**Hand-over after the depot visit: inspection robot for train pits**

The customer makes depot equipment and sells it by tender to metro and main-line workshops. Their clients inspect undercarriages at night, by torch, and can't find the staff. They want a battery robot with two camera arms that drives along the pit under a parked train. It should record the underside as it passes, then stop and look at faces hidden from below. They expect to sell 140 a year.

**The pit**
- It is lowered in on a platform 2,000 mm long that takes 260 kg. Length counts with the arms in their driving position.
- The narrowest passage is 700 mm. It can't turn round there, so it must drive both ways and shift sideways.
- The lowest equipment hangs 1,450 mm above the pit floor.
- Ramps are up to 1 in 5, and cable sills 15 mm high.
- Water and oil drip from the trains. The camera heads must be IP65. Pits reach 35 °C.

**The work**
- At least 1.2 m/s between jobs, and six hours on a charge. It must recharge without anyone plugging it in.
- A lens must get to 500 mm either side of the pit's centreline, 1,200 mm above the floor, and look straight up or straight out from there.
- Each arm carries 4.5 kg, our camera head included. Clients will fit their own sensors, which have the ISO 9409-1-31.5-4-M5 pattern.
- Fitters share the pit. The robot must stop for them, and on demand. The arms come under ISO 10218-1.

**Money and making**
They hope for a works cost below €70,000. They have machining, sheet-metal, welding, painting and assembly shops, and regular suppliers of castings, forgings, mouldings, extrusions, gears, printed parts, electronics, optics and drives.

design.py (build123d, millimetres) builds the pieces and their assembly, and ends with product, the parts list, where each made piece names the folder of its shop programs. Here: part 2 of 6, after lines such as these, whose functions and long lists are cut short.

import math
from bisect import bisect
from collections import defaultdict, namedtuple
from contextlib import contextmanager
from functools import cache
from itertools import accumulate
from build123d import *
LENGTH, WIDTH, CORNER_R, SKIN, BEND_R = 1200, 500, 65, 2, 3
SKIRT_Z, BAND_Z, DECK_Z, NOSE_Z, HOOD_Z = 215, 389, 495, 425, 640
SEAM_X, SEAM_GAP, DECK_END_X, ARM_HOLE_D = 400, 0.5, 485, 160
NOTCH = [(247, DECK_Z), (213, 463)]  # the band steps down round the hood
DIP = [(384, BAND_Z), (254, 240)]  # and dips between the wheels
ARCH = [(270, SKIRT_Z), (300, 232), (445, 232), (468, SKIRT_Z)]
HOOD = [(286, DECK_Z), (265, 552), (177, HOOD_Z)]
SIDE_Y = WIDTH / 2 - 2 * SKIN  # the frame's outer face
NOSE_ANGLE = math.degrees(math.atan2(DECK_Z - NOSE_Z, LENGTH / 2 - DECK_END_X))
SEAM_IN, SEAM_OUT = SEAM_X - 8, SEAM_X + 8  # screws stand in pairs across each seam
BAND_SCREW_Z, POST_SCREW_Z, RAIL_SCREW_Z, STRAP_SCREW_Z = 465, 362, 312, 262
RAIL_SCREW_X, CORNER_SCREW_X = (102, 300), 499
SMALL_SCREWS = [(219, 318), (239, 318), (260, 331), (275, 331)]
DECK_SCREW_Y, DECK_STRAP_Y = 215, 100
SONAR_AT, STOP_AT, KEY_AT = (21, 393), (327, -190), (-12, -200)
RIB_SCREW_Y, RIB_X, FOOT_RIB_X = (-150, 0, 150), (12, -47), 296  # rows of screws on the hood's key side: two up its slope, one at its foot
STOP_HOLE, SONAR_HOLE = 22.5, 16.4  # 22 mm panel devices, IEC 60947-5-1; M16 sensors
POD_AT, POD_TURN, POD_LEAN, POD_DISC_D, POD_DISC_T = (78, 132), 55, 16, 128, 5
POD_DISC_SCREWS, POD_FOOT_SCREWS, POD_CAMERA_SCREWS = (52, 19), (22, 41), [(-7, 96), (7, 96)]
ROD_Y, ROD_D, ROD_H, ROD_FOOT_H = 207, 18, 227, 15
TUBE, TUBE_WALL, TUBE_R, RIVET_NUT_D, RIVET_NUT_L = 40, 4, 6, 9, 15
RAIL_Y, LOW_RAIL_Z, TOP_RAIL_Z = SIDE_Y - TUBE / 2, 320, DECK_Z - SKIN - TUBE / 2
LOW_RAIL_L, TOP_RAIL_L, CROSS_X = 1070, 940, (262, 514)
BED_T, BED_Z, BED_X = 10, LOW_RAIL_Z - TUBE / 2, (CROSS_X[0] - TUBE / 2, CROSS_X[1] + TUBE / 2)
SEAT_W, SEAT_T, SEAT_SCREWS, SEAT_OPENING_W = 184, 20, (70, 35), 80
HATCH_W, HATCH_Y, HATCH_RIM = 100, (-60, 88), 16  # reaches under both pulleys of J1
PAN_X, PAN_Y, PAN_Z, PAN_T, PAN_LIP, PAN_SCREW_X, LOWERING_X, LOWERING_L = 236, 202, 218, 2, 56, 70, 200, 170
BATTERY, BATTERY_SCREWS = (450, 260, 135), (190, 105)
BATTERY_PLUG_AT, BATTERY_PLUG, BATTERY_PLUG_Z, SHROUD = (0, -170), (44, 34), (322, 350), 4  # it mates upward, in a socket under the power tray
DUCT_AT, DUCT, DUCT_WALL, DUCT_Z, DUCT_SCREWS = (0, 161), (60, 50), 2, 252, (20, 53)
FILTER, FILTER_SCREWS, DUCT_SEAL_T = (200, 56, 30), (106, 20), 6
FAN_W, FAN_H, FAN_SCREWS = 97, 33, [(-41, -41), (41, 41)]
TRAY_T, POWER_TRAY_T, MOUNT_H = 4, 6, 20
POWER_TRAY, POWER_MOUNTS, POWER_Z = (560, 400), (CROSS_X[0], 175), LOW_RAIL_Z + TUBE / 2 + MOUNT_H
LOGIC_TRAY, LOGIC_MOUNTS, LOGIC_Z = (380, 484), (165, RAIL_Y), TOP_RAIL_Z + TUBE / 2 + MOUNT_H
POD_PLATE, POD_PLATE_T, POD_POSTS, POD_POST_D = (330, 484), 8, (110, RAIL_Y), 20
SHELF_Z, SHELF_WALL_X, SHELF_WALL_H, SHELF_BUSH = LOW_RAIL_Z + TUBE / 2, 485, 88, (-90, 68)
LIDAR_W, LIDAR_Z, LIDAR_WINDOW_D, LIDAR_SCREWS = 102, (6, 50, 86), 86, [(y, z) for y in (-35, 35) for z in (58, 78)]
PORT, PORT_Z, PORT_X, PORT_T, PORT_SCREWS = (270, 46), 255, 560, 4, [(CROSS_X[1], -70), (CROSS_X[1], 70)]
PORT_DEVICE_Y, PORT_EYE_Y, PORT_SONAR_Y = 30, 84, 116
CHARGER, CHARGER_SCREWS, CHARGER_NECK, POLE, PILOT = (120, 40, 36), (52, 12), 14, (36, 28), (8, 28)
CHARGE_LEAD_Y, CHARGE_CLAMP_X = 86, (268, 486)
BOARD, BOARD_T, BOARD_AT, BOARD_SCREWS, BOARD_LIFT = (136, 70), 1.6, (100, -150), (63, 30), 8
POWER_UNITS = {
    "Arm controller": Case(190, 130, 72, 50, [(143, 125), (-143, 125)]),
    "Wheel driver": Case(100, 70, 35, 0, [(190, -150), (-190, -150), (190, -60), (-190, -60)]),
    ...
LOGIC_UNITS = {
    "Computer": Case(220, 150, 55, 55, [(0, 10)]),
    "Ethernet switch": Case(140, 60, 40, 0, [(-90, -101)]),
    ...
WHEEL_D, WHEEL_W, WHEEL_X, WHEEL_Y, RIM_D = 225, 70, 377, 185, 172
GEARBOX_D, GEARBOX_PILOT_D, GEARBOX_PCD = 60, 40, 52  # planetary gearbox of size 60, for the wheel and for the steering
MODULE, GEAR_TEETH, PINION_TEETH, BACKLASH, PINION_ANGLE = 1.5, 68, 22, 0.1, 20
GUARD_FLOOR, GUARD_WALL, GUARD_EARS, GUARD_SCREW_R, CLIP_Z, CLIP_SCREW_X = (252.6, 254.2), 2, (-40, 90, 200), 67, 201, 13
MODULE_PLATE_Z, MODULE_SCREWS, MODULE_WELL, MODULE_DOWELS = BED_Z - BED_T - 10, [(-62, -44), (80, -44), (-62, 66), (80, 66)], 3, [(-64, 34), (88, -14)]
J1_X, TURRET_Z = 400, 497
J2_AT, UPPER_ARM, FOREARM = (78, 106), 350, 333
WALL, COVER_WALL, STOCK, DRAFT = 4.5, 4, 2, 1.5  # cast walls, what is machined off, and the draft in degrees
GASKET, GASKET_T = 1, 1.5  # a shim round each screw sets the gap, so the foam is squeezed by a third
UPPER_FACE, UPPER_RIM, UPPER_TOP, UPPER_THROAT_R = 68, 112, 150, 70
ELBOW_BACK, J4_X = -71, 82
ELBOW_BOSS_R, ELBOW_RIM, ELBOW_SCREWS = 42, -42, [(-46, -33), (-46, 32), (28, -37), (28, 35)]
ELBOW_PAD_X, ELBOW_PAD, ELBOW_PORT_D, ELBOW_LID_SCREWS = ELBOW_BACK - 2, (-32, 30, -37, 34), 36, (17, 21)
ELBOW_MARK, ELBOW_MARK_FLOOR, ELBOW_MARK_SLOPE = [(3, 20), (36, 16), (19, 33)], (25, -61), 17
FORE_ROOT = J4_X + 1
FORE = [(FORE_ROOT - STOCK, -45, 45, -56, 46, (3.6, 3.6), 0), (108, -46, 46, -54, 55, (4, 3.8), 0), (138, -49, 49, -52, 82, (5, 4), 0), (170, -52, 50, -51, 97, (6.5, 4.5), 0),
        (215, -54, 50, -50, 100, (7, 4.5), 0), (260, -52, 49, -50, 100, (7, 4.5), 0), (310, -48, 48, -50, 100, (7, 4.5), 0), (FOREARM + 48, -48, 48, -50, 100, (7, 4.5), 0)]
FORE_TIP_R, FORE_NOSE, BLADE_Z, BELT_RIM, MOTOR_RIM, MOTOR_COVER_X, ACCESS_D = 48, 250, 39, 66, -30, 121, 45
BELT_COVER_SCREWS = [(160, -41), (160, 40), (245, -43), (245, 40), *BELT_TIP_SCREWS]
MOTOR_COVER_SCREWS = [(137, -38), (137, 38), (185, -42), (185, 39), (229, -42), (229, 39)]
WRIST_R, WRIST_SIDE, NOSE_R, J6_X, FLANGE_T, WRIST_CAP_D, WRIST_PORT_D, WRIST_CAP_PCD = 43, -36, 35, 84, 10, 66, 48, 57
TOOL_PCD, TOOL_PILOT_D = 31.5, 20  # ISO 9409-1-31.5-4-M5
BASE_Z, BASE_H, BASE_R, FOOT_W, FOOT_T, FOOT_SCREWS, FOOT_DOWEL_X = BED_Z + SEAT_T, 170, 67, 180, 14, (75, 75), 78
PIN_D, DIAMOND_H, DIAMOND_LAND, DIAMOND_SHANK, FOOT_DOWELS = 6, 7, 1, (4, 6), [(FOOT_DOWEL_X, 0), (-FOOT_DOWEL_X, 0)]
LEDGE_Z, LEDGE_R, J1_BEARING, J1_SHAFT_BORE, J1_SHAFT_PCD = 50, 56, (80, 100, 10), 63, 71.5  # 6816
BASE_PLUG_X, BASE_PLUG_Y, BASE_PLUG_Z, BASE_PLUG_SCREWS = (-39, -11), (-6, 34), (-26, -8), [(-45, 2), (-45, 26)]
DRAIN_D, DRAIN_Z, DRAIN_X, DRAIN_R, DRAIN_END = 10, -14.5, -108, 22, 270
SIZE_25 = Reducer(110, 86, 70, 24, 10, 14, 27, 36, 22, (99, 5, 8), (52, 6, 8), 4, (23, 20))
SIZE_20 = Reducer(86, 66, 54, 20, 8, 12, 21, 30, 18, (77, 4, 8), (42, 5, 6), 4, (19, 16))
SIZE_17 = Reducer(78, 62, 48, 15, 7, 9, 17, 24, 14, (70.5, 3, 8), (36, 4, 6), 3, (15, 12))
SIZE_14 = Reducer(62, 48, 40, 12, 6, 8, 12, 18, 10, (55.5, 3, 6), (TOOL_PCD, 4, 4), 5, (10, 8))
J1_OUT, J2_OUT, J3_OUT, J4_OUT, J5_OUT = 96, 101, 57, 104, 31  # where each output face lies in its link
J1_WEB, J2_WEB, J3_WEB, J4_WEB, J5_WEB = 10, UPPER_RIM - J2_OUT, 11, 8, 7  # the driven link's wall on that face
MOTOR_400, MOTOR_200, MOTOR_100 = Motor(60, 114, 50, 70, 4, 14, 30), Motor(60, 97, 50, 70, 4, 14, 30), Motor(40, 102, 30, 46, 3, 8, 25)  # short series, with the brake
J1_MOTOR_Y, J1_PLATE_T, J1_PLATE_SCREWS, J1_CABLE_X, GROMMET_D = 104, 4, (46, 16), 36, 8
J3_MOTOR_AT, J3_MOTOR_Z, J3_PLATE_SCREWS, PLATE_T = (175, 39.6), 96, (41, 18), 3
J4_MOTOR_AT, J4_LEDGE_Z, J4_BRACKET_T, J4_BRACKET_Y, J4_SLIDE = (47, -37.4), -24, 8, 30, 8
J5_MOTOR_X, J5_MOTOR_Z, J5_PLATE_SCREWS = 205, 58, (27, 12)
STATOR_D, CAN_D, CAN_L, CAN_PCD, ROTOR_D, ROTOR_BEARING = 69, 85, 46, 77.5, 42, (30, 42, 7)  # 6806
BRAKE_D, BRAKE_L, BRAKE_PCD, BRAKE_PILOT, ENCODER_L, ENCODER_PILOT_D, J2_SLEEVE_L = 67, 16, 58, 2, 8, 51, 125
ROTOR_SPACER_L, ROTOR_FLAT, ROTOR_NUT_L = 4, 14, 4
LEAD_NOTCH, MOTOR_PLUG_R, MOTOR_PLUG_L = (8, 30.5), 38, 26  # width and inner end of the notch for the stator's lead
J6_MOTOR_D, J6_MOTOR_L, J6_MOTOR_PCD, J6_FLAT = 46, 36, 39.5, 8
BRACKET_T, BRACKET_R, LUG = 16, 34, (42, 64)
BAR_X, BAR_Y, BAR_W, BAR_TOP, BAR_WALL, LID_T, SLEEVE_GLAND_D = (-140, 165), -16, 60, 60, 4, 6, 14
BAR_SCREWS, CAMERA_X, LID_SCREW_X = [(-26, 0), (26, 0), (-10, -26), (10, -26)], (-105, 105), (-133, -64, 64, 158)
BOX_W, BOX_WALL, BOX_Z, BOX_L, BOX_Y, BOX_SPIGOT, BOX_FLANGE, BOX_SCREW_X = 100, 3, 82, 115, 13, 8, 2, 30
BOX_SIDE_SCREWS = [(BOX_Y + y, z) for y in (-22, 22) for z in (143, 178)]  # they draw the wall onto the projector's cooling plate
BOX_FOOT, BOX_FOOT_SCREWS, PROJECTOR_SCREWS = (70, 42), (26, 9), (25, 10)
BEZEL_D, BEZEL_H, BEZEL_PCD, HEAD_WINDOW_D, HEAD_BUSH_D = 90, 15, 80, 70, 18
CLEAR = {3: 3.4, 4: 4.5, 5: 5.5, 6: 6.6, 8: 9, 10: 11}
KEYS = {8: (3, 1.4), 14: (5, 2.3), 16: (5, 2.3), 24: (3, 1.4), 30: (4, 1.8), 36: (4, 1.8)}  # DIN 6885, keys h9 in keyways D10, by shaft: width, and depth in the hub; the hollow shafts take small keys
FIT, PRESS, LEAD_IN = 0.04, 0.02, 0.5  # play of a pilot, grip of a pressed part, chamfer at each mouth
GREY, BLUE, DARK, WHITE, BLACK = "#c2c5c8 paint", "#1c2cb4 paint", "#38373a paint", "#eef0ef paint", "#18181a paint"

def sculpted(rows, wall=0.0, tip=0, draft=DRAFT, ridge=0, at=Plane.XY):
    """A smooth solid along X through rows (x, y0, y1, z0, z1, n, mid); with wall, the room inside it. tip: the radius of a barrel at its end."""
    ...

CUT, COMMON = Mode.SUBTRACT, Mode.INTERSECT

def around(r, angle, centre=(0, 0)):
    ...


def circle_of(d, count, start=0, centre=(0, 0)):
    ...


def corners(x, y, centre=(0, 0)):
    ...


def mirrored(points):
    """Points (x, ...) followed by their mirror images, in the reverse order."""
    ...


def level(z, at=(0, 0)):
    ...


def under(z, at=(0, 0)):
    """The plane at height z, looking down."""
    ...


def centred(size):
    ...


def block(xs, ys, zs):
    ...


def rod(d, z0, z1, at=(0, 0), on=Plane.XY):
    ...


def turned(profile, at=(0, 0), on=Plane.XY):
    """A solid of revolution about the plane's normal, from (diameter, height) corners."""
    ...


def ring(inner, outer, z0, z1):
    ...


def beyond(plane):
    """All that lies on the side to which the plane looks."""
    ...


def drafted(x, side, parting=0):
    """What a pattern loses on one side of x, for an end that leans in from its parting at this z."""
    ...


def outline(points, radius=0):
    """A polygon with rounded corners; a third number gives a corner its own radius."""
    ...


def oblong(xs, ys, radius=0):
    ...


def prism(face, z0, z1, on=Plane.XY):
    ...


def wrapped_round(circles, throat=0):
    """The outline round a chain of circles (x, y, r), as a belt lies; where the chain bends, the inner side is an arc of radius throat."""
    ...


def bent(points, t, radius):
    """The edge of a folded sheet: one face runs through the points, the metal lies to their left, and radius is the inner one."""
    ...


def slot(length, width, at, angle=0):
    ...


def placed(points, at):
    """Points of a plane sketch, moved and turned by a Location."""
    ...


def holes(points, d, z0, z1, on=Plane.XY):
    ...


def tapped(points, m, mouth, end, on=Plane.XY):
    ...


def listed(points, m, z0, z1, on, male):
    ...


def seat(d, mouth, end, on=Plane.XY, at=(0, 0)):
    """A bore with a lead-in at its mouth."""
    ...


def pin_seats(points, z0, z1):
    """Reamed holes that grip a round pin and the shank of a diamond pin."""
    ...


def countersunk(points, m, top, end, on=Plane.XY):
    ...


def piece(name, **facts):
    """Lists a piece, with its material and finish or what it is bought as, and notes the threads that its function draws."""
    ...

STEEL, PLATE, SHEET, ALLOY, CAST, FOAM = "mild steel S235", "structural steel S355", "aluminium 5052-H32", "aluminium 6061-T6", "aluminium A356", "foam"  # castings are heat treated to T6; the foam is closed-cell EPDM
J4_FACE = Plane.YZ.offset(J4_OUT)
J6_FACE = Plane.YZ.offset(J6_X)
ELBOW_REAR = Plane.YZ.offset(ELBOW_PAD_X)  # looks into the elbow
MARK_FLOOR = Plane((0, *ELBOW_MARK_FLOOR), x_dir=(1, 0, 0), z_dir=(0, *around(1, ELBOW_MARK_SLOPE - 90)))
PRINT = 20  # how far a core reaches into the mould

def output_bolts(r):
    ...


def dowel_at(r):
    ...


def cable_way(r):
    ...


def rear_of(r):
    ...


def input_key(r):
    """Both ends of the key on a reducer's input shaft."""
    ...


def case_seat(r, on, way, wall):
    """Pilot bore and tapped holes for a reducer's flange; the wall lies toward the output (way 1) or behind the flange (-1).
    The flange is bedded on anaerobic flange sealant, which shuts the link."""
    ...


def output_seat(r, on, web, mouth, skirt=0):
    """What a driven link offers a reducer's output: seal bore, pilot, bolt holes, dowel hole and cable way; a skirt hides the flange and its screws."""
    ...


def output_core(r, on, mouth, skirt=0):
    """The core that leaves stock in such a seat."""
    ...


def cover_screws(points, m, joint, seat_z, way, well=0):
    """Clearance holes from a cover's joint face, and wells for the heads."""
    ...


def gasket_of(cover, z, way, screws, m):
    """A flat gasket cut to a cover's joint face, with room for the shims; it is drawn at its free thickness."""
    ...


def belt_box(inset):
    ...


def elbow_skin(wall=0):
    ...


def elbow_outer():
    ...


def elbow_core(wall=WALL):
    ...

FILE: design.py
def j4_bracket_seat():
    return oblong((J4_MOTOR_AT[0] - J4_SLIDE - 3, J4_MOTOR_AT[0] + 16), centred(2 * J4_BRACKET_Y + 13), 5)


def elbow_boss_core():
    return output_core(SIZE_20, under(J3_OUT), J3_OUT - UPPER_FACE + 1)


@piece("Elbow", material=CAST, finish=GREY)
def make_elbow():
    x = J4_MOTOR_AT[0]
    with BuildPart() as p:
        add(elbow_outer())
        add([elbow_core(), elbow_boss_core()], mode=CUT)
        add([beyond(under(ELBOW_RIM)), beyond(level(UPPER_FACE - 1)), beyond(Plane.YZ.offset(J4_X)), beyond(ELBOW_REAR.reverse())], mode=CUT)
        output_seat(SIZE_20, under(J3_OUT), J3_WEB, J3_OUT - UPPER_FACE + 1)
        holes([(0, 0)], 53, 20, J3_OUT - J3_WEB)
        case_seat(SIZE_17, J4_FACE, -1, 8)
        add(prism(j4_bracket_seat(), J4_LEDGE_Z - 10, J4_LEDGE_Z), mode=CUT)
        tapped([(x + J4_BRACKET_T / 2, y) for y in centred(2 * J4_BRACKET_Y)], 3, J4_LEDGE_Z, J4_LEDGE_Z + 9)
        tapped(ELBOW_SCREWS, 3, ELBOW_RIM, ELBOW_RIM + 10)
        tapped(corners(*ELBOW_LID_SCREWS), 3, 0, 8, ELBOW_REAR)
    return p.part


@piece("Elbow lid", material=SHEET, finish=GREY)
def make_elbow_lid():
    """Bedded on sealing compound, it shuts the port through which the harness's loop is laid and tied."""
    with BuildPart() as p:
        add(prism(oblong(ELBOW_PAD[:2], ELBOW_PAD[2:], 20), -PLATE_T, 0))
        countersunk(corners(*ELBOW_LID_SCREWS), 3, -PLATE_T, 0)
    return p.part


def elbow_mark(wall=0):
    """The three-cornered recess in the elbow's cover; with a wall, the metal behind it."""
    with BuildPart() as p:
        with BuildSketch(level(ELBOW_MARK_FLOOR[1] - 6)):
            add(outline(ELBOW_MARK, 2))
            if wall:
                offset(amount=wall)
        extrude(amount=16, taper=3)
        add(beyond(MARK_FLOOR.offset(-wall)), mode=COMMON)
    return p.part


@cache
def elbow_cover_outer():
    with BuildPart() as p:
        add(elbow_skin())
        add(beyond(level(ELBOW_RIM - GASKET + STOCK)), mode=CUT)
        add(drafted(J4_X + 0.6, 1), mode=CUT)
        add(elbow_mark(), mode=CUT)
    return p.part


@cache
def elbow_cover_core():
    with BuildPart() as p:
        add(elbow_skin(COVER_WALL))
        add(beyond(level(ELBOW_RIM - GASKET + STOCK)), mode=CUT)
        add([drafted(J4_X - 3.4, 1), elbow_mark(COVER_WALL)], mode=CUT)
        holes(ELBOW_SCREWS, 12, -100, 0)
    return p.part


@piece("Elbow cover", material=CAST, finish=GREY)
def make_elbow_cover():
    with BuildPart() as p:
        add(elbow_cover_outer())
        add(elbow_cover_core(), mode=CUT)
        add(beyond(level(ELBOW_RIM - GASKET)), mode=CUT)
        cover_screws(ELBOW_SCREWS, 3, ELBOW_RIM - GASKET, ELBOW_RIM - 5, -1)
    return p.part


@piece("Elbow gasket", material=FOAM, finish="dark grey rubber")
def make_elbow_gasket():
    return gasket_of(make_elbow_cover(), ELBOW_RIM - GASKET, -1, ELBOW_SCREWS, 3)


def wrist_bay(wall=0):
    """The room in which the wrist swings."""
    x, z, low = FORE_NOSE - wall, BLADE_Z + wall, FORE[-1][3] + wall * 0.4
    return prism(outline([(x, z, 10 + wall), (FOREARM + 60, z), (FOREARM + 60, low - 26), (x - 40, low - 26), (x, low + 14, 20 - wall)]), -62, 62, Plane.XZ)


def blade_pad():
    return rod(2 * WRIST_R + 4, BLADE_Z - STOCK, BLADE_Z + 1, (FOREARM, 0))


@cache
def forearm_skin(wall=0):
    with BuildPart() as p:
        add(sculpted(FORE, wall, tip=FORE_TIP_R, draft=1, ridge=DRAFT))
        add(wrist_bay(wall), mode=CUT)
    return p.part


def motor_bay(stock=0):
    return block((MOTOR_COVER_X + stock, 400), (-100, 100), (-100, MOTOR_RIM - stock))


@cache
def forearm_outer():
    with BuildPart() as p:
        add(forearm_skin())
        add([beyond(level(BELT_RIM + STOCK)), motor_bay(STOCK)], mode=CUT)
        add(blade_pad())
    return p.part


@cache
def forearm_core():
    j5_seat = J5_OUT + SIZE_17.front
    with BuildPart() as p:
        add(forearm_skin(WALL))
        add([beyond(level(BELT_RIM + STOCK)), beyond(under(MOTOR_RIM - STOCK)), block((0, J4_OUT + J4_WEB), (-100, 100), (-100, 100)),
             block((0, MOTOR_COVER_X + 6), (-100, 100), (-100, MOTOR_RIM + 6)), rod(100, 0, j5_seat + STOCK, (FOREARM, 0))], mode=CUT)
        holes(BELT_COVER_SCREWS, 11, BELT_RIM - 10, 100)
        holes(MOTOR_COVER_SCREWS, 11, -100, MOTOR_RIM + 10)
        add([block((J5_MOTOR_X + x - 4, J5_MOTOR_X + x + 4), (-70, 70), (J5_MOTOR_Z - 8, J5_MOTOR_Z + STOCK)) for x in centred(2 * J5_PLATE_SCREWS[0])], mode=CUT)
        add(rod(SIZE_17.body - 2 * STOCK, BLADE_Z - 10, j5_seat + 5, (FOREARM, 0)))
        add(rod(ACCESS_D, FORE_NOSE - 10, FORE_NOSE + 10, on=Plane.YZ))  # lets a driver reach the J4 bolts
    return p.part


def j5_plate_seat():
    return oblong((J5_MOTOR_X - 38, J5_MOTOR_X + 38), (-22, 22), 6)


def forearm_root_core():
    return output_core(SIZE_17, J4_FACE, FORE_ROOT - J4_OUT, 2)


@piece("Forearm", material=CAST, finish=GREY)
def make_forearm():
    j5_seat = J5_OUT + SIZE_17.front
    with BuildPart() as p:
        add(forearm_outer())
        add([forearm_core(), forearm_root_core()], mode=CUT)
        add([beyond(level(BELT_RIM)), motor_bay(), block((0, FORE_ROOT), (-100, 100), (-100, 100)), rod(2 * WRIST_R + 10, BLADE_Z - 5, BLADE_Z, (FOREARM, 0))], mode=CUT)
        output_seat(SIZE_17, J4_FACE, J4_WEB, FORE_ROOT - J4_OUT, skirt=2)
        holes([(FOREARM, 0)], SIZE_17.flange + 1, j5_seat, BELT_RIM)
        case_seat(SIZE_17, under(J5_OUT, (FOREARM, 0)), 1, j5_seat - BLADE_Z)
        add(prism(j5_plate_seat(), J5_MOTOR_Z, J5_MOTOR_Z + 3), mode=CUT)
        tapped(corners(*J5_PLATE_SCREWS, (J5_MOTOR_X, 0)), 3, J5_MOTOR_Z, J5_MOTOR_Z - 8)
        tapped(BELT_COVER_SCREWS, 3, BELT_RIM, BELT_RIM - 10)
        tapped(MOTOR_COVER_SCREWS, 3, MOTOR_RIM, MOTOR_RIM + 10)
    return p.part


@cache
def belt_cover_outer(wall=0):
    with BuildPart() as p:
        add(sculpted(FORE, wall, tip=FORE_TIP_R, draft=1, ridge=DRAFT))
        add(beyond(under(BELT_RIM + GASKET - STOCK)), mode=CUT)
    return p.part


@cache
def belt_cover_core():
    with BuildPart() as p:
        add(belt_cover_outer(COVER_WALL))
        holes(BELT_COVER_SCREWS, 14, 0, 200)
    return p.part


@piece("Belt cover", material=CAST, finish=GREY)
def make_belt_cover():
    with BuildPart() as p:
        add(belt_cover_outer())
        add(belt_cover_core(), mode=CUT)
        add(beyond(under(BELT_RIM + GASKET)), mode=CUT)
        cover_screws(BELT_COVER_SCREWS, 3, BELT_RIM + GASKET, BELT_RIM + 7, 1, well=8)
    return p.part


@piece("Belt cover gasket", material=FOAM, finish="dark grey rubber")
def make_belt_cover_gasket():
    return gasket_of(make_belt_cover(), BELT_RIM + GASKET, 1, BELT_COVER_SCREWS, 3)


@cache
def motor_cover_outer(wall=0):
    with BuildPart() as p:
        add(forearm_skin(wall))
        add(beyond(level(MOTOR_RIM - GASKET + STOCK)), mode=CUT)
        add(drafted(MOTOR_COVER_X + wall, -1), mode=CUT)
    return p.part


@cache
def motor_cover_core():
    with BuildPart() as p:
        add(motor_cover_outer(WALL))
        holes(MOTOR_COVER_SCREWS, 12, -100, 0)
    return p.part


@piece("Motor cover", material=CAST, finish=GREY)
def make_motor_cover():
    with BuildPart() as p:
        add(motor_cover_outer())
        add(motor_cover_core(), mode=CUT)
        add(beyond(level(MOTOR_RIM - GASKET)), mode=CUT)
        cover_screws(MOTOR_COVER_SCREWS, 3, MOTOR_RIM - GASKET, MOTOR_RIM - 5, -1)
    return p.part


@piece("Motor cover gasket", material=FOAM, finish="dark grey rubber")
def make_motor_cover_gasket():
    return gasket_of(make_motor_cover(), MOTOR_RIM - GASKET, -1, MOTOR_COVER_SCREWS, 3)


@cache
def wrist_outer():
    with BuildPart() as p:
        add(turned([(0, WRIST_SIDE), (2 * WRIST_R - 1, WRIST_SIDE), (2 * WRIST_R + 1, 0), (2 * WRIST_R - 1, BLADE_Z - 1 + STOCK), (0, BLADE_Z - 1 + STOCK)]))
        fillet(p.edges().group_by(Axis.Z)[0], 9)
        add(rod(WRIST_CAP_D, WRIST_SIDE - STOCK, WRIST_SIDE + 1))
        add(rod(2 * NOSE_R, 10, J6_X + STOCK, on=Plane.YZ))
    return p.part


@cache
def wrist_core():
    r = SIZE_14
    with BuildPart() as p:
        add(rod(2 * (WRIST_R - 5), WRIST_SIDE + 8, J5_OUT - J5_WEB))
        fillet(p.edges(), 4)
        add(rod(WRIST_PORT_D - 2 * STOCK, WRIST_SIDE - PRINT, 0))
        wall = -r.front - r.thick
        add(turned([(0, -58), (52, -58), (59, -44), (59, wall - 7), (r.body - 4, wall - 7), (r.body - 4, wall + STOCK), (r.flange - 3, wall + STOCK), (r.flange - 3, PRINT), (0, PRINT)], on=J6_FACE))
    return p.part


def wrist_boss_core():
    return output_core(SIZE_17, under(J5_OUT), J5_OUT - BLADE_Z + 1)


@piece("Wrist", material=CAST, finish=BLUE)
def make_wrist():
    r = SIZE_14
    with BuildPart() as p:
        add(wrist_outer())
        add([wrist_core(), wrist_boss_core()], mode=CUT)
        add([beyond(level(BLADE_Z - 1)), beyond(under(WRIST_SIDE)), beyond(J6_FACE)], mode=CUT)
        output_seat(SIZE_17, under(J5_OUT), J5_WEB, J5_OUT - BLADE_Z + 1)
        holes([(0, 0)], r.flange + 1, -r.front - r.thick, 0, J6_FACE)
        case_seat(r, J6_FACE, -1, 7)
        seat(WRIST_PORT_D + FIT, WRIST_SIDE, WRIST_SIDE + 10)
        tapped(circle_of(WRIST_CAP_PCD, 3, 60), 3, WRIST_SIDE, WRIST_SIDE + 8)
    return p.part


def wrist_cap_blank():
    return turned([(0, -7), (WRIST_PORT_D - 1, -7), (WRIST_PORT_D, -6.5), (WRIST_PORT_D, 0), (WRIST_CAP_D, 0), (WRIST_CAP_D, 1.5), (WRIST_CAP_D - 2, 2.5), (48, 2.5), (34, 4), (16, 5), (0, 5)])


@piece("Wrist cap", material=ALLOY, finish=BLUE)
def make_wrist_cap():
    """It is bedded on sealing compound."""
    with BuildPart() as p:
        add(wrist_cap_blank())
        countersunk(circle_of(WRIST_CAP_PCD, 3, 60), 3, 2.5, 0)
        tapped([(0, 0)], 4, 5, -7)  # port for the arm's leak test
    return p.part


@piece("Tool flange", material=ALLOY, finish="aluminium")
def make_tool_flange():
    r, c = SIZE_14, LEAD_IN
    seal, pilot, recess = r.body + 10 - PRESS, r.output + FIT, TOOL_PILOT_D + 0.01
    with BuildPart() as p:
        add(turned([(cable_way(r), 0), (pilot, 0), (pilot, -2 + c), (pilot + 2 * c, -2), (seal, -2), (seal, -7 + c), (seal + 2 * c, -7), (r.flange, -7), (r.flange, FLANGE_T - c), (r.flange - 2 * c, FLANGE_T),
                    (recess + 2 * c, FLANGE_T), (recess, FLANGE_T - c), (recess, FLANGE_T - 4), (cable_way(r), FLANGE_T - 4)]))
        holes(output_bolts(r), CLEAR[4], 0, FLANGE_T)
        holes(output_bolts(r), 7.5, FLANGE_T - 5, FLANGE_T)
        holes(dowel_at(r), r.dowel - PRESS, 0, FLANGE_T)
        holes(dowel_at(r), r.dowel + FIT, FLANGE_T - 5, FLANGE_T)  # for the tool's own pin
        tapped(circle_of(TOOL_PCD, 4, 45), 5, FLANGE_T, 0)
    return p.part


def motor_bolts(m):
    return circle_of(m.pcd, 4, 45)


def motor_plate(m, screws, thread, half, along):
    """A flat plate under a motor, with slots along which the belt is tensioned."""
    with BuildPart() as p:
        add(prism(oblong(centred(2 * half), centred(m.square), 4), 0, PLATE_T))
        holes([(0, 0)], m.pilot + 0.3, 0, PLATE_T)
        holes(motor_bolts(m), CLEAR[m.thread], 0, PLATE_T)
        add([prism(slot(CLEAR[thread] + 3, CLEAR[thread], at, along), 0, PLATE_T) for at in corners(*screws)], mode=CUT)
    return p.part


J1_LIP_Y = LEDGE_R + 5


@piece("J1 motor plate", material=STEEL, finish="zinc steel")
def make_j1_motor_plate():
    with BuildPart() as p:
        add(prism(bent([(-33, J1_PLATE_T), (J1_LIP_Y + J1_PLATE_T, J1_PLATE_T), (J1_LIP_Y + J1_PLATE_T, -24)][::-1], J1_PLATE_T, 4), -55, 55, Plane.YZ))
        holes([(0, 0)], MOTOR_400.pilot + 0.3, 0, J1_PLATE_T)
        holes(motor_bolts(MOTOR_400), CLEAR[4], 0, J1_PLATE_T)
        holes([(J1_CABLE_X, 0)], GROMMET_D, 0, J1_PLATE_T)
        add([prism(slot(8.5, CLEAR[4], at, 90), 0, J1_PLATE_T) for at in corners(*J1_PLATE_SCREWS)], mode=CUT)
        tapped([(0, -14)], 4, -J1_LIP_Y - J1_PLATE_T, -J1_LIP_Y, Plane.XZ)  # the belt's tension screw
    return p.part


@piece("J3 motor plate", material=STEEL, finish="zinc steel")
def make_j3_motor_plate():
    return motor_plate(MOTOR_200, J3_PLATE_SCREWS, 4, 49, 0)


@piece("J5 motor plate", material=STEEL, finish="zinc steel")
def make_j5_motor_plate():
    return motor_plate(MOTOR_100, J5_PLATE_SCREWS, 3, 34, 0)


@piece("J4 motor bracket", material=ALLOY, finish="aluminium")
def make_j4_motor_bracket():
    """Peel shims under its ears set the belt's tension, in steps of 0.05: they come 1.5 thick, and a belt of nominal length is taut at 1."""
    foot, ear, w = J4_LEDGE_Z - GASKET - J4_MOTOR_AT[1], J4_BRACKET_Y + 5, MOTOR_100.square / 2
    with BuildPart() as p:
        add(prism(outline(mirrored([(w + 1, -w, 3), (w + 1, foot - 8, 1), (ear, foot - 8), (ear, foot), (w + 1, foot, 1), (w + 1, w, 3)])), 0, J4_BRACKET_T))
        holes([(0, 0)], MOTOR_100.pilot + 0.4, 0, J4_BRACKET_T)
        holes(motor_bolts(MOTOR_100), CLEAR[3], 0, J4_BRACKET_T)
        holes(mirrored([(J4_BRACKET_Y, J4_BRACKET_T / 2)]), CLEAR[3], -foot, -foot + 8, Plane.XZ)
    return p.part


# The shoulder's frameless motor; z from the reducer's output face
CAN_Z = rear_of(SIZE_25)
CAN_END, CAN_FLOOR = CAN_Z - CAN_L, CAN_Z - CAN_L + 10
CAN_RIM, BRAKE_END = CAN_END - BRAKE_PILOT, CAN_END - BRAKE_L
ROTOR_SLOT = (CAN_Z, input_key(SIZE_25)[0])
# The nut clamps one stack against the shaft's shoulder: bearing, spacer, brake hub, spacer, encoder ring
BRAKE_HUB_Z = CAN_FLOOR - ROTOR_BEARING[2] - ROTOR_SPACER_L
ENCODER_RING_Z, ROTOR_NUT_Z = BRAKE_END - 1, BRAKE_END - ENCODER_L
ROTOR_END = ROTOR_NUT_Z - ROTOR_NUT_L - 1
MOTOR_PLUG_SCREWS = [around(MOTOR_PLUG_R, 180 + side * 15) for side in (-1, 1)]


def motor_can_blank():
    c, bore, pilot, (_, race, width) = LEAD_IN, STATOR_D + FIT, BRAKE_D + FIT, ROTOR_BEARING
    return turned([(bore + 2 * c, CAN_Z), (CAN_D - 2 * c, CAN_Z), (CAN_D, CAN_Z - c), (CAN_D, CAN_RIM + c), (CAN_D - 2 * c, CAN_RIM), (pilot + 2 * c, CAN_RIM), (pilot, CAN_RIM + c), (pilot, CAN_END),
                   (race - 4, CAN_END), (race - 4, CAN_FLOOR - width), (race - PRESS, CAN_FLOOR - width), (race - PRESS, CAN_FLOOR - c), (race - PRESS + 2 * c, CAN_FLOOR), (bore, CAN_FLOOR), (bore, CAN_Z - c)])


@piece("J2 motor can", material=ALLOY, finish="aluminium")
def make_j2_motor_can():
    """Its rim centres the brake. The stator's lead leaves through the floor to a plug beside the brake, inside the circle that passes the turret's bore."""
    width, r = LEAD_NOTCH
    with BuildPart() as p:
        add(motor_can_blank())
        add(prism(Face(wrapped_round([(-r, 0, width / 2), (-CAN_D, 0, width / 2)])), CAN_RIM, CAN_FLOOR + 1), mode=CUT)
        holes(circle_of(CAN_PCD, 4, 45), CLEAR[4], CAN_Z, CAN_RIM)
        tapped(circle_of(BRAKE_PCD, 3, 90), 3, CAN_END, CAN_FLOOR)
        tapped(MOTOR_PLUG_SCREWS, 3, CAN_RIM, CAN_RIM + 10)
    return p.part


def rotor_shaft_blank():
    c, d, socket, front = LEAD_IN, ROTOR_BEARING[0], SIZE_25.shaft + FIT, CAN_Z - 5
    return turned([(socket + 2 * c, front), (ROTOR_D - 2 * c, front), (ROTOR_D, front - c), (ROTOR_D, CAN_FLOOR + 3), (d + 3, CAN_FLOOR + 3), (d + 3, CAN_FLOOR), (d, CAN_FLOOR), (d, ROTOR_END + c),
                   (d - 2 * c, ROTOR_END), (25, ROTOR_END), (25, CAN_Z - SIZE_25.stub), (socket, CAN_Z - SIZE_25.stub), (socket, front - c)])


@piece("J2 rotor shaft", material="steel C45", finish="steel")
def make_j2_rotor_shaft():
    """Its slot takes the key of the reducer's input shaft, and retaining compound keeps the fit from fretting. Its flat drives the brake's hub and the encoder's ring."""
    with BuildPart() as p:
        add(rotor_shaft_blank())
        add(prism(Face(wrapped_round([(0, z, (KEYS[SIZE_25.shaft][0] + FIT) / 2) for z in ROTOR_SLOT])), 0, ROTOR_D, Plane.YZ), mode=CUT)
        add(block((ROTOR_FLAT, ROTOR_D), centred(ROTOR_D), (BRAKE_HUB_Z + 1, ROTOR_END)), mode=CUT)
        listed([(0, 0)], ROTOR_BEARING[0], ROTOR_NUT_Z + 1.5, ROTOR_END, Plane.XY, male=True)
    return p.part


@piece("J2 spacer", material="steel C45", finish="blackened steel")
def make_j2_spacer():
    """Faced to 0.02: one sets the brake's gap of 0.2, the next the encoder's of 0.6."""
    with BuildPart() as p:
        add(ring(ROTOR_BEARING[0] + 0.1, ROTOR_BEARING[0] + 3.5, -ROTOR_SPACER_L, 0))
    return p.part


def sleeve(r, ends):
    """A cable sleeve, bonded into a reducer's output; it keeps the harness off the fast input shaft and off the driven link's wall."""
    with BuildPart() as p:
        add(ring(r.sleeve[1], r.sleeve[0], *ends))
    return p.part


def sleeve_length(r):
    return r.stub + 3 - rear_of(r)


J1_SLEEVE, J2_SLEEVE, J3_SLEEVE = (-sleeve_length(SIZE_25), J1_WEB), (-J2_SLEEVE_L, J2_WEB), (-sleeve_length(SIZE_20), J3_WEB)
J6_SLEEVE = (rear_of(SIZE_14) - J6_MOTOR_L - 1, FLANGE_T - 4)  # level with the floor of the flange's recess


@piece("J1 sleeve", material=ALLOY, finish="aluminium")
def make_j1_sleeve():
    return sleeve(SIZE_25, J1_SLEEVE)


@piece("J2 sleeve", material=ALLOY, finish="aluminium")
def make_j2_sleeve():
    return sleeve(SIZE_25, J2_SLEEVE)


@piece("J3 sleeve", material=ALLOY, finish="aluminium")
def make_j3_sleeve():
    return sleeve(SIZE_20, J3_SLEEVE)


@piece("J6 sleeve", material=ALLOY, finish="aluminium")
def make_j6_sleeve():
    return sleeve(SIZE_14, J6_SLEEVE)


@piece("Hollow shaft", material=ALLOY, finish="aluminium")
def make_hollow_shaft():
    """The stepped cable shaft of J4 and J5; its collar lies between the output and the link."""
    (d, bore), end, c = SIZE_17.sleeve, -sleeve_length(SIZE_17), LEAD_IN
    with BuildPart() as p:
        add(turned([(bore + 2 * c, J4_WEB), (d - 2 * c, J4_WEB), (d, J4_WEB - c), (d, 0), (d + 9, 0), (d + 9, -2), (d, -2), (d, end + c), (d - 2 * c, end), (bore, end), (bore, J4_WEB - c)]))
    return p.part


# ======== Camera head, z from the tool flange

# The head works face up under dripping trains, and is sealed to IP65: gaskets where it is opened, sealant where it is not, and sealing screws
LID_Z, BAR_RIM = BAR_TOP + LID_T, BAR_TOP - GASKET

BOX_SEAT, BOX_SEAT_R = BOX_W - 2 * BOX_WALL + 1, 3  # milled into both ends of the raw tube
BOX_INSIDE = BOX_SEAT - 0.4
BOX_BACK_Z, BOX_FLOOR, BOX_RIM = BOX_Z - GASKET - BOX_FLANGE, BOX_Z + BOX_SPIGOT, BOX_Z + BOX_L - BOX_FLANGE
BOX_FRONT_Z = BOX_RIM - BOX_SPIGOT
BOX_SEATS = [(BOX_Z, BOX_FLOOR), (BOX_RIM, BOX_FRONT_Z)]
BOX_SCREWS = [mirrored([(BOX_SCREW_X, sum(ends) / 2)]) for ends in BOX_SEATS]
BAR_LID_SCREWS = [(x, BAR_Y + y) for x in LID_SCREW_X for y in centred(BAR_W - 12)]
CAMERA_SCREWS = [(x + k, BAR_Y) for x in CAMERA_X for k in (-10, 10)]
LENS_AT = (BAR_Y, (BRACKET_T + BAR_TOP) / 2 + 1)
GROOVE = (4, 1.5)  # cooling grooves: width, depth
BACK_GROOVES = [(ends, BAR_Y + y) for ends in ((BAR_X[0] + 10, -44), (44, BAR_X[1] - 10)) for y in (-22, -14, 14, 22)]
TOP_GROOVES = [((BAR_X[0] + 17, BAR_X[1] - 17), z) for z in (26, 34, 42)]
CROSS_GROOVES = {1: (BAR_X[0] + 17, *LID_SCREW_X[1:3], BAR_X[1] - 17), -1: range(BAR_X[0] + 17, BAR_X[1] - 16, 18)}  # on top, and between the ribs underneath
PROJECTOR_AT = corners(*PROJECTOR_SCREWS, (0, BOX_Y + 21))


def bar_outline():
    return oblong(BAR_X, (BAR_Y - BAR_W / 2, BAR_Y + BAR_W / 2), 3)


def bar_room():
    """Three bays between the ribs that take the lid's screws, and a way for the cables through the ribs."""
    (x0, x1), half = BAR_X, BAR_W / 2 - BAR_WALL
    with BuildSketch() as room:
        add([oblong(xs, (BAR_Y - half, BAR_Y + half), 7) for xs in ((x0 + 13, LID_SCREW_X[1] - 6), (LID_SCREW_X[1] + 6, LID_SCREW_X[2] - 6), (LID_SCREW_X[2] + 6, x1 - 13))])
        add(oblong((x0 + 20, x1 - 20), (BAR_Y - 9, BAR_Y + 9)))
    return room.face()


def bracket_outline():
    return Face(wrapped_round([(0, 0, BRACKET_R), (0, LUG[1] - LUG[0] / 2, LUG[0] / 2)]))


def box_inside():
    return oblong(centred(BOX_INSIDE), (BOX_Y - BOX_INSIDE / 2, BOX_Y + BOX_INSIDE / 2), BOX_SEAT_R)


def box_outside():
    return oblong(centred(BOX_W), (BOX_Y - BOX_W / 2, BOX_Y + BOX_W / 2))


def box_foot():
    return oblong(centred(BOX_FOOT[0]), (BAR_Y - 16, BAR_Y - 16 + BOX_FOOT[1]), 4)


def groove(ends, across):
    return Face(wrapped_round([(x, across, GROOVE[0] / 2) for x in ends]))


@piece("Head bracket", material=ALLOY, finish=WHITE)
def make_head_bracket():
    with BuildPart() as p:
        add(prism(bracket_outline(), 0, BRACKET_T))
        add(rod(TOOL_PILOT_D - PRESS, -3, 0))
        holes([(0, 0)], SIZE_14.sleeve[0] + FIT, -3, BRACKET_T)
        holes(circle_of(TOOL_PCD, 4, 45), CLEAR[5], 0, BRACKET_T)
        holes(circle_of(TOOL_PCD, 4, 45), 9.5, BRACKET_T - 8, BRACKET_T)
        holes(dowel_at(SIZE_14), SIZE_14.dowel - PRESS, 0, BRACKET_T)
        tapped(BAR_SCREWS, 4, BRACKET_T, 0)
        holes(mirrored([(9, LUG[1] - 16)]), CLEAR[4], 0, BRACKET_T)  # for the calibration target
    return p.part


@piece("Bracket tube", material=ALLOY, finish="aluminium")
def make_bracket_tube():
    """Bonded into the bracket, it leads the cable from the flange into the camera bar."""
    return sleeve(SIZE_14, (-3, BRACKET_T + BAR_WALL - 1))


@piece("Flange seal", material=FOAM, finish="black rubber")
def make_flange_seal():
    """It lies in the flange's recess, and seals the bracket's tube to the end of the J6 sleeve; the bracket's pilot leaves it a gap of 1. It is drawn at its free thickness."""
    with BuildPart() as p:
        add(ring(8.5, 19, -3.5 - GASKET_T / 2, GASKET_T / 2 - 3.5))
    return p.part


@piece("Camera bar", material=ALLOY, finish=BLACK)
def make_camera_bar():
    x1, floor, top = BAR_X[1], BRACKET_T + BAR_WALL, -BAR_Y - BAR_W / 2
    with BuildPart() as p:
        add(prism(bar_outline(), BRACKET_T, BAR_RIM))
        add(prism(bar_room(), floor, BAR_TOP), mode=CUT)
        add([prism(groove(*line), BRACKET_T, BRACKET_T + GROOVE[1]) for line in BACK_GROOVES], mode=CUT)
        add([prism(groove(*line), top, top + GROOVE[1], Plane.XZ) for line in TOP_GROOVES], mode=CUT)
        for side, xs in CROSS_GROOVES.items():
            add([block(centred(GROOVE[0]), centred(2 * GROOVE[1]), (BRACKET_T, BAR_TOP)).moved(Pos(x, BAR_Y + side * BAR_W / 2)) for x in xs], mode=CUT)
        holes([(0, 0)], SLEEVE_GLAND_D, BRACKET_T, floor)
        holes(BAR_SCREWS, CLEAR[4], BRACKET_T, floor)
        holes(CAMERA_SCREWS, CLEAR[3], BRACKET_T, floor)
        tapped(BAR_LID_SCREWS, 3, BAR_RIM, BAR_RIM - 11)
        tapped([LENS_AT], 20, x1, x1 - 14, Plane.YZ)
    return p.part


@piece("Bar gasket", material=FOAM, finish="black rubber")
def make_bar_gasket():
    return gasket_of(make_camera_bar(), BAR_RIM, -1, BAR_LID_SCREWS, 3)


@piece("Bar lid", material=ALLOY, finish=BLACK)
def make_bar_lid():
    with BuildPart() as p:
        add(prism(bar_outline(), BAR_TOP, LID_Z))
        holes(BAR_LID_SCREWS, CLEAR[3], BAR_TOP, LID_Z)
        holes(corners(*BOX_FOOT_SCREWS, (0, BAR_Y)), CLEAR[4], BAR_TOP, LID_Z)
        holes([(x, BAR_Y) for x in CAMERA_X], 24, BAR_TOP, LID_Z)
        holes([(0, BAR_Y)], HEAD_BUSH_D, BAR_TOP, LID_Z)
    return p.part


def box_plate(flange, spigot, screws):
    """A plate that closes one end of the white box: its flange covers the tube's wall, and its spigot is tapped in two edges."""
    add([prism(box_outside(), *flange), prism(box_inside(), *spigot)])
    for side in (-1, 1):
        tapped(screws, 3, -BOX_Y + side * BOX_INSIDE / 2, -BOX_Y + side * (BOX_INSIDE / 2 - 9), Plane.XZ)


@piece("Box back", material=ALLOY, finish=BLACK)
def make_box_back():
    """The box is pressed down until the shoulder of its seat stops on the spigot, which squeezes the gasket by a third."""
    with BuildPart() as p:
        box_plate((BOX_BACK_Z, BOX_Z - GASKET), (BOX_Z - GASKET, BOX_FLOOR), BOX_SCREWS[0])
        add(prism(box_foot(), LID_Z, BOX_BACK_Z))
        holes([(0, BAR_Y)], HEAD_BUSH_D, LID_Z, BOX_FLOOR)
        tapped(corners(*BOX_FOOT_SCREWS, (0, BAR_Y)), 4, LID_Z, LID_Z + 12)
        holes(PROJECTOR_AT, CLEAR[4], BOX_BACK_Z, BOX_FLOOR)
    return p.part


BOX_GASKET_Z = BOX_Z - (GASKET + GASKET_T) / 2


@piece("Box gasket", material=FOAM, finish="black rubber")
def make_box_gasket():
    with BuildPart() as p:
        add(prism(box_outside() - box_inside(), BOX_GASKET_Z, BOX_GASKET_Z + GASKET_T))
    return p.part


@piece("Box", material="aluminium 6063-T6", finish=WHITE)
def make_box():
    with BuildPart() as p:
        with BuildSketch(level(BOX_Z, (0, BOX_Y))):
            Rectangle(BOX_W, BOX_W)
            Rectangle(BOX_W - 2 * BOX_WALL, BOX_W - 2 * BOX_WALL, mode=CUT)
        extrude(amount=BOX_RIM - BOX_Z)
        add([prism(oblong(centred(BOX_SEAT), centred(BOX_SEAT), BOX_SEAT_R).moved(Pos(0, BOX_Y)), *ends) for ends in BOX_SEATS], mode=CUT)
        holes(BOX_SCREWS[0] + BOX_SCREWS[1], CLEAR[3], -BOX_W, BOX_W, Plane.XZ)
        holes(BOX_SIDE_SCREWS, CLEAR[3], -BOX_W, 0, Plane.YZ)
    return p.part


@piece("Box front", material=ALLOY, finish=WHITE)
def make_box_front():
    with BuildPart() as p:
        box_plate((BOX_RIM, BOX_Z + BOX_L), (BOX_FRONT_Z, BOX_RIM), BOX_SCREWS[1])
        holes([(0, BOX_Y)], HEAD_WINDOW_D - 8, BOX_FRONT_Z, BOX_Z + BOX_L)
        holes(circle_of(BEZEL_PCD, 4, 0, (0, BOX_Y)), CLEAR[3], BOX_FRONT_Z, BOX_Z + BOX_L)
    return p.part


@piece("Bezel", material=ALLOY, finish=BLACK)
def make_bezel():
    d = HEAD_WINDOW_D
    with BuildPart() as p:
        add(turned([(d - 6, 0), (BEZEL_D, 0), (BEZEL_D, BEZEL_H - 2), (BEZEL_D - 4, BEZEL_H), (d + 1.2, BEZEL_H), (d + 0.2, BEZEL_H - LEAD_IN), (d + 0.2, BEZEL_H - 5), (d - 6, BEZEL_H - 5)]))
        tapped(circle_of(BEZEL_PCD, 4), 3, 0, 9)
    return p.part


# ======== Frame

PAN_SCREWS, LOWERING_SCREWS = corners(PAN_SCREW_X, RAIL_Y), corners(LOWERING_X, RAIL_Y)
CHARGE_CLAMPS = [under(BED_Z - BED_T, (x, side * CHARGE_LEAD_Y)).location * Rot(0, 0, 90 * side) for x in CHARGE_CLAMP_X for side in (-1, 1)]
PINION_AT = around(MODULE * (GEAR_TEETH + PINION_TEETH) / 2, PINION_ANGLE)
MODULES = [Rot(0, 0, turn) * Pos(x, -WHEEL_Y) for turn in (0, 180) for x in (WHEEL_X, -WHEEL_X)]
RAIL_SCREWS = mirrored([(x, RAIL_SCREW_Z) for x in RAIL_SCREW_X])
SIDE = Plane.XZ  # looks out of the near side; its own x and y are x and z


def tube(length):
    """Square tube along x."""
    face = oblong(centred(TUBE), centred(TUBE), TUBE_R) - oblong(centred(TUBE - 2 * TUBE_WALL), centred(TUBE - 2 * TUBE_WALL), TUBE_R - TUBE_WALL)
    add(prism(face, -length / 2, length / 2, Plane.YZ))


def tube_taps(points, m, on=Plane.XY, side=1):
    tapped(points, m, side * TUBE / 2, side * (TUBE / 2 - TUBE_WALL - 1), on)


def rivet_holes(points, side=1):
    holes(points, RIVET_NUT_D, side * TUBE / 2, side * (TUBE / 2 - TUBE_WALL - 1))


PAN_NUTS, TOP_NUTS, CROSS_NUTS = mirrored([(PAN_SCREW_X, 0), (LOWERING_X, 0)]), mirrored([(POD_POSTS[0], 0), (LOGIC_MOUNTS[0], 0)]), mirrored([(POWER_MOUNTS[1], 0)])


@piece("Lower rail", material=STEEL, finish=BLACK)
def make_lower_rail():
    with BuildPart() as p:
        tube(LOW_RAIL_L)
        tube_taps([(x, z - LOW_RAIL_Z) for x, z in RAIL_SCREWS + mirrored([(CORNER_SCREW_X, RAIL_SCREW_Z)])], 4, SIDE)
        tube_taps([(x, z - LOW_RAIL_Z) for x, z in mirrored(SMALL_SCREWS)], 3, SIDE)
        rivet_holes(PAN_NUTS, -1)
        holes(mirrored([(LOWERING_X, 0)]), RIVET_NUT_D, 0, TUBE / 2)  # for the pan's long screws
    return p.part


@piece("Top rail", material=STEEL, finish=BLACK)
def make_top_rail():
    with BuildPart() as p:
        tube(TOP_RAIL_L)
        tube_taps(mirrored([(x, BAND_SCREW_Z - TOP_RAIL_Z) for x in (SEAM_IN, SEAM_OUT)]), 4, SIDE)
        tube_taps(mirrored([(x, RAIL_Y - DECK_SCREW_Y) for x in (SEAM_IN, SEAM_OUT)]), 4)
        rivet_holes(TOP_NUTS)
        holes(mirrored([(LOWERING_X, 0)]), RIVET_NUT_D, 0, -TUBE / 2)  # for the pan's long screws
    return p.part


POST_Z, POST_L, CROSS_L = (LOW_RAIL_Z + TOP_RAIL_Z) / 2, TOP_RAIL_Z - LOW_RAIL_Z - TUBE, 2 * RAIL_Y - TUBE


@piece("Post", material=STEEL, finish=BLACK)
def make_post():
    with BuildPart() as p:
        tube(POST_L)
        tube_taps([(POST_SCREW_Z - POST_Z, SEAM_OUT - SEAM_X)], 4, SIDE)
        tube_taps([(POST_SCREW_Z - POST_Z, SEAM_OUT - SEAM_X)], 4, SIDE, -1)
    return p.part


@piece("Cross tube", material=STEEL, finish=BLACK)
def make_cross_tube():
    with BuildPart() as p:
        tube(CROSS_L)
        rivet_holes(CROSS_NUTS)
    return p.part


HATCH_SCREWS = [(x, y) for x in centred(HATCH_W + HATCH_RIM) for y in (HATCH_Y[0] - HATCH_RIM / 2, HATCH_Y[1] + HATCH_RIM / 2)]


@piece("Bed plate", material=PLATE, finish=BLACK)
def make_bed_plate():
    z = (BED_Z - BED_T, BED_Z)
    with BuildPart() as p:
        add(prism(oblong((BED_X[0] + 4, BED_X[1] - 4), centred(2 * SIDE_Y - 14), 6), *z))
        for module in (MODULES[0], MODULES[3]):
            holes(placed([(0, 0)], module), 30, *z)
            tapped(placed(MODULE_SCREWS, module), 8, *z)
            holes(placed(MODULE_DOWELS, module), PIN_D + FIT, *z)
            holes(placed([STOP_PIN], module), CLEAR[6], *z)
            holes(placed([PINION_AT], module), GEARBOX_D + 3, *z)
        tapped(PORT_SCREWS, 8, *z)
        tapped([placed([(CLIP_SCREW_X, 0)], at)[0] for at in CHARGE_CLAMPS], 4, *z)
        add(prism(oblong(centred(HATCH_W), HATCH_Y, 16).moved(Pos(J1_X, 0)), *z), mode=CUT)
        holes([(J1_X + DRAIN_X, 0)], DRAIN_D + 2, *z)
        tapped(corners(*SEAT_SCREWS, (J1_X, 0)), 8, *z[::-1])
        tapped(placed(HATCH_SCREWS, Pos(J1_X, 0)), 4, *z)
    return p.part


@piece("Hatch", material=SHEET, finish=BLACK)
def make_hatch():
    """Under each arm: the way to the J1 belt and to the harness."""
    with BuildPart() as p:
        add(prism(oblong(centred(HATCH_W + 2 * HATCH_RIM), (HATCH_Y[0] - HATCH_RIM, HATCH_Y[1] + HATCH_RIM), 8), 0, SKIN))
        holes(HATCH_SCREWS, CLEAR[4], 0, SKIN)
    return p.part


@piece("Arm seat", material=ALLOY, finish="aluminium")
def make_arm_seat():
    """Its tongue is the floor of the belt's box."""
    with BuildPart() as p:
        add([prism(oblong(centred(SEAT_W), centred(SEAT_W), 8), 0, SEAT_T), prism(Face(belt_box(-2)), 0, SEAT_T)])
        add(prism(oblong(centred(SEAT_OPENING_W), HATCH_Y, 16), 0, SEAT_T), mode=CUT)  # room for the harness's plug and loop
        tapped(BASE_PLUG_SCREWS, 3, 0, 10)
        countersunk(corners(*SEAT_SCREWS), 8, SEAT_T, 0)
        pin_seats(FOOT_DOWELS, 0, SEAT_T)
        tapped(corners(*FOOT_SCREWS), 10, SEAT_T, 0)
    return p.part


def duct_section(more=0):
    return oblong(centred(DUCT[0] + more), centred(DUCT[1] + more))


def duct_way(more):
    return oblong(centred(DUCT[0] + more), centred(DUCT[1] + more), 2).moved(Pos(*DUCT_AT))


DUCT_TOP = LOGIC_Z - TRAY_T


@piece("Air duct", material="aluminium 6063-T6", finish="aluminium")
def make_air_duct():
    with BuildPart() as p:
        add(prism(duct_section() - duct_section(-2 * DUCT_WALL), DUCT_Z, DUCT_TOP))
    return p.part


@piece("Duct flange", material=SHEET, finish="aluminium")
def make_duct_flange():
    with BuildPart() as p:
        add(prism(oblong(centred(DUCT[0] + 12), centred(2 * DUCT_SCREWS[1] + 16), 4) - duct_section(-2 * DUCT_WALL), DUCT_TOP, LOGIC_Z))
        holes(corners(*DUCT_SCREWS), CLEAR[4], DUCT_TOP, LOGIC_Z)
    return p.part


@piece("Belly pan", material=STEEL, finish=BLACK)
def make_belly_pan():
    rim, flat = BED_Z - PAN_T, PAN_T + BEND_R
    with BuildPart() as p:
        add(prism(bent(mirrored([(-SIDE_Y + 4, rim), (-PAN_Y, rim), (-PAN_Y, PAN_Z)]), PAN_T, BEND_R), -PAN_X + flat + 1, PAN_X - flat - 1, Plane.YZ))
        add(prism(bent(mirrored([(-PAN_X, PAN_Z + PAN_LIP), (-PAN_X, PAN_Z)]), PAN_T, BEND_R), -PAN_Y + flat + 1, PAN_Y - flat - 1, SIDE))
        holes(PAN_SCREWS + LOWERING_SCREWS, CLEAR[6], rim, BED_Z)
        holes(corners(*BATTERY_SCREWS), CLEAR[8], PAN_Z, PAN_Z + PAN_T)
        add(prism(oblong(centred(FILTER[0] + 1), centred(FILTER[1] + 1), 3).moved(Pos(*DUCT_AT)), PAN_Z, PAN_Z + PAN_T), mode=CUT)
        tapped(corners(*FILTER_SCREWS, DUCT_AT), 4, PAN_Z, PAN_Z + PAN_T)
    return p.part


def unit_screws(unit, at=(0, 0)):
    return sorted(set(corners(unit.length / 2 + 6, unit.spread, at)))


def tray(size, t, mounts, units):
    add(prism(oblong(centred(size[0]), centred(size[1]), 8), 0, t))
    holes(corners(*mounts), CLEAR[6], 0, t)
    tapped([screw for unit in units.values() for at in unit.places for screw in unit_screws(unit, at)], 4, t, 0)


@piece("Power tray", material=SHEET, finish="aluminium")
def make_power_tray():
    with BuildPart() as p:
        tray(POWER_TRAY, POWER_TRAY_T, POWER_MOUNTS, POWER_UNITS)
        add(prism(oblong(*(centred(size + 2 * SHROUD + 2) for size in BATTERY_PLUG), 3).moved(Pos(*BATTERY_PLUG_AT)), 0, POWER_TRAY_T), mode=CUT)
        add(prism(duct_way(8), 0, POWER_TRAY_T), mode=CUT)
    return p.part


@piece("Computer tray", material=SHEET, finish="aluminium")
def make_computer_tray():
    with BuildPart() as p:
        tray(LOGIC_TRAY, TRAY_T, LOGIC_MOUNTS, LOGIC_UNITS)
        holes(corners(*POD_POSTS), POD_POST_D + 6, 0, TRAY_T)
        tapped(corners(*BOARD_SCREWS, BOARD_AT), 3, TRAY_T, 0)
        add(prism(duct_way(-2 * DUCT_WALL), 0, TRAY_T), mode=CUT)
        tapped(corners(*DUCT_SCREWS, DUCT_AT) + placed(FAN_SCREWS, Pos(*DUCT_AT)), 4, TRAY_T, 0)
    return p.part


@piece("Distribution board", material="FR4", finish="green plastic")
def make_distribution_board():
    with BuildPart() as p:
        add(prism(oblong(centred(BOARD[0]), centred(BOARD[1])), 0, BOARD_T))
        holes(corners(*BOARD_SCREWS), 3.2, 0, BOARD_T)
    return p.part


@piece("Lidar shelf", material=SHEET, finish=BLACK)
def make_lidar_shelf():
    """Floor and back wall of the open slot through which the lidar looks; its edge backs the skirt against a knock."""
    end, half, r = LENGTH / 2 - 2 * SKIN - 1, SIDE_Y - 1, CORNER_R - 2 * SKIN - 1
    with BuildPart() as p:
        add(prism(bent([(SHELF_WALL_X, SHELF_WALL_H), (SHELF_WALL_X, 0), (end + 1, 0)], TRAY_T, TRAY_T + 2), -half, half, SIDE))
        add(prism(outline([(J1_X, -half), (end, -half, r), (end, half, r), (J1_X, half)]), 0, SHELF_WALL_H), mode=COMMON)
        holes([(CROSS_X[1], y) for y in centred(2 * POWER_MOUNTS[1])], CLEAR[6], 0, TRAY_T)
        holes(LIDAR_SCREWS, CLEAR[5], SHELF_WALL_X, SHELF_WALL_X + TRAY_T, Plane.YZ)
        holes([SHELF_BUSH], HEAD_BUSH_D, SHELF_WALL_X, SHELF_WALL_X + TRAY_T, Plane.YZ)
    return p.part


PORT_FACE = Plane((PORT_X, 0, PORT_Z), x_dir=(0, 1, 0), z_dir=(1, 0, 0))
PORT_DEVICES, PORT_EYES, PORT_SONARS = (mirrored([(y, 0)]) for y in (PORT_DEVICE_Y, PORT_EYE_Y, PORT_SONAR_Y))


@piece("End bracket", material=STEEL, finish=BLACK)
def make_end_bracket():
    """Leads the push of the charging dock and the pull of a tow rope into the bed plate."""
    top = BED_Z - BED_T
    with BuildPart() as p:
        add(prism(bent([(PORT_X, SKIRT_Z + 10), (PORT_X, top), (CROSS_X[1] - 14, top)], PORT_T, PORT_T), *centred(PORT[0] + 10), SIDE))
        holes(PORT_SCREWS, CLEAR[8], top - PORT_T, top)
        for points, d in ((PORT_DEVICES, STOP_HOLE), (PORT_EYES, CLEAR[8]), ([*PORT_SONARS, (0, 0)], SONAR_HOLE), (corners(*CHARGER_SCREWS), CLEAR[4])):
            holes(points, d, -PORT_T, 0, PORT_FACE)
    return p.part


# ======== Body panels, drawn where they stand on the near side and the right end
# Their cut edges are brushed round in the flat, before they are bent and coated

SKIRT_Y, BAND_Y = (SIDE_Y, SIDE_Y + SKIN), (SIDE_Y + SKIN, WIDTH / 2)
SIDE_END, END_START = SEAM_X - SEAM_GAP, SEAM_X + SEAM_GAP
BAND_SCREWS = RAIL_SCREWS + mirrored([(SEAM_IN, BAND_SCREW_Z)])
END_SCREWS = [(SEAM_OUT, POST_SCREW_Z), (SEAM_OUT, STRAP_SCREW_Z), (CORNER_SCREW_X, RAIL_SCREW_Z)]
SLOPE = Plane((DECK_END_X, 0, DECK_Z), x_dir=Vector(1, 0, 0).rotate(Axis.Y, NOSE_ANGLE), z_dir=Vector(0, 0, 1).rotate(Axis.Y, NOSE_ANGLE))
HOOD_SLOPE = Plane(((HOOD[1][0] + HOOD[2][0]) / 2, 0, (HOOD[1][1] + HOOD[2][1]) / 2), x_dir=(-1, 0, 1), z_dir=(1, 0, 1))
# Each rib under the hood: where it lies on the outer face, and its screws
RIBS = [(Plane(HOOD_SLOPE.location * Pos(RIB_X[0], 0)), RIB_SCREW_Y), (Plane(HOOD_SLOPE.location * Pos(RIB_X[1], 0)), RIB_SCREW_Y[::2]), (level(DECK_Z, (FOOT_RIB_X, 0)), RIB_SCREW_Y)]
POD_PLACES = [Pos(x, y) * Rot(0, 0, math.degrees(math.atan2(math.copysign(1, y) * math.sin(math.radians(POD_TURN)), math.copysign(1, x) * math.cos(math.radians(POD_TURN))))) for x, y in corners(*POD_AT)]
DISC_SCREWS = [at for pod in POD_PLACES for at in placed(corners(*POD_DISC_SCREWS), pod)]
MAST_AT = [(0, -ROD_Y), (0, 0), (0, ROD_Y)]


def side_holes(y0, y1):
    holes(BAND_SCREWS, CLEAR[4], y0, y1, SIDE)
    holes(mirrored(SMALL_SCREWS), CLEAR[3], y0, y1, SIDE)
    holes(mirrored([SONAR_AT]), SONAR_HOLE, y0, y1, SIDE)


@piece("Side skirt", material=SHEET, finish=DARK)
def make_side_skirt():
    with BuildPart() as p:
        add(prism(outline(mirrored([*ARCH[:2], (SIDE_END, ARCH[1][1]), (SIDE_END, DECK_Z - SKIN)])), *SKIRT_Y, SIDE))
        side_holes(*SKIRT_Y)
        holes(mirrored([(SEAM_IN, STRAP_SCREW_Z)]), CLEAR[4], *SKIRT_Y, SIDE)
    return p.part


@piece("Side band", material=SHEET, finish=WHITE)
def make_side_band():
    with BuildPart() as p:
        add(prism(outline(mirrored([*DIP[::-1], (SIDE_END, BAND_Z), (SIDE_END, DECK_Z), *NOTCH])), *BAND_Y, SIDE))
        side_holes(*BAND_Y)
    return p.part


def round_the_end(inset):
    """The edge of a sheet that wraps the end, inset from the body's outside."""
    x, y = LENGTH / 2 - inset, WIDTH / 2 - inset
    return bent([(END_START, -y), (x, -y), (x, y), (END_START, y)], SKIN, CORNER_R - inset - SKIN)
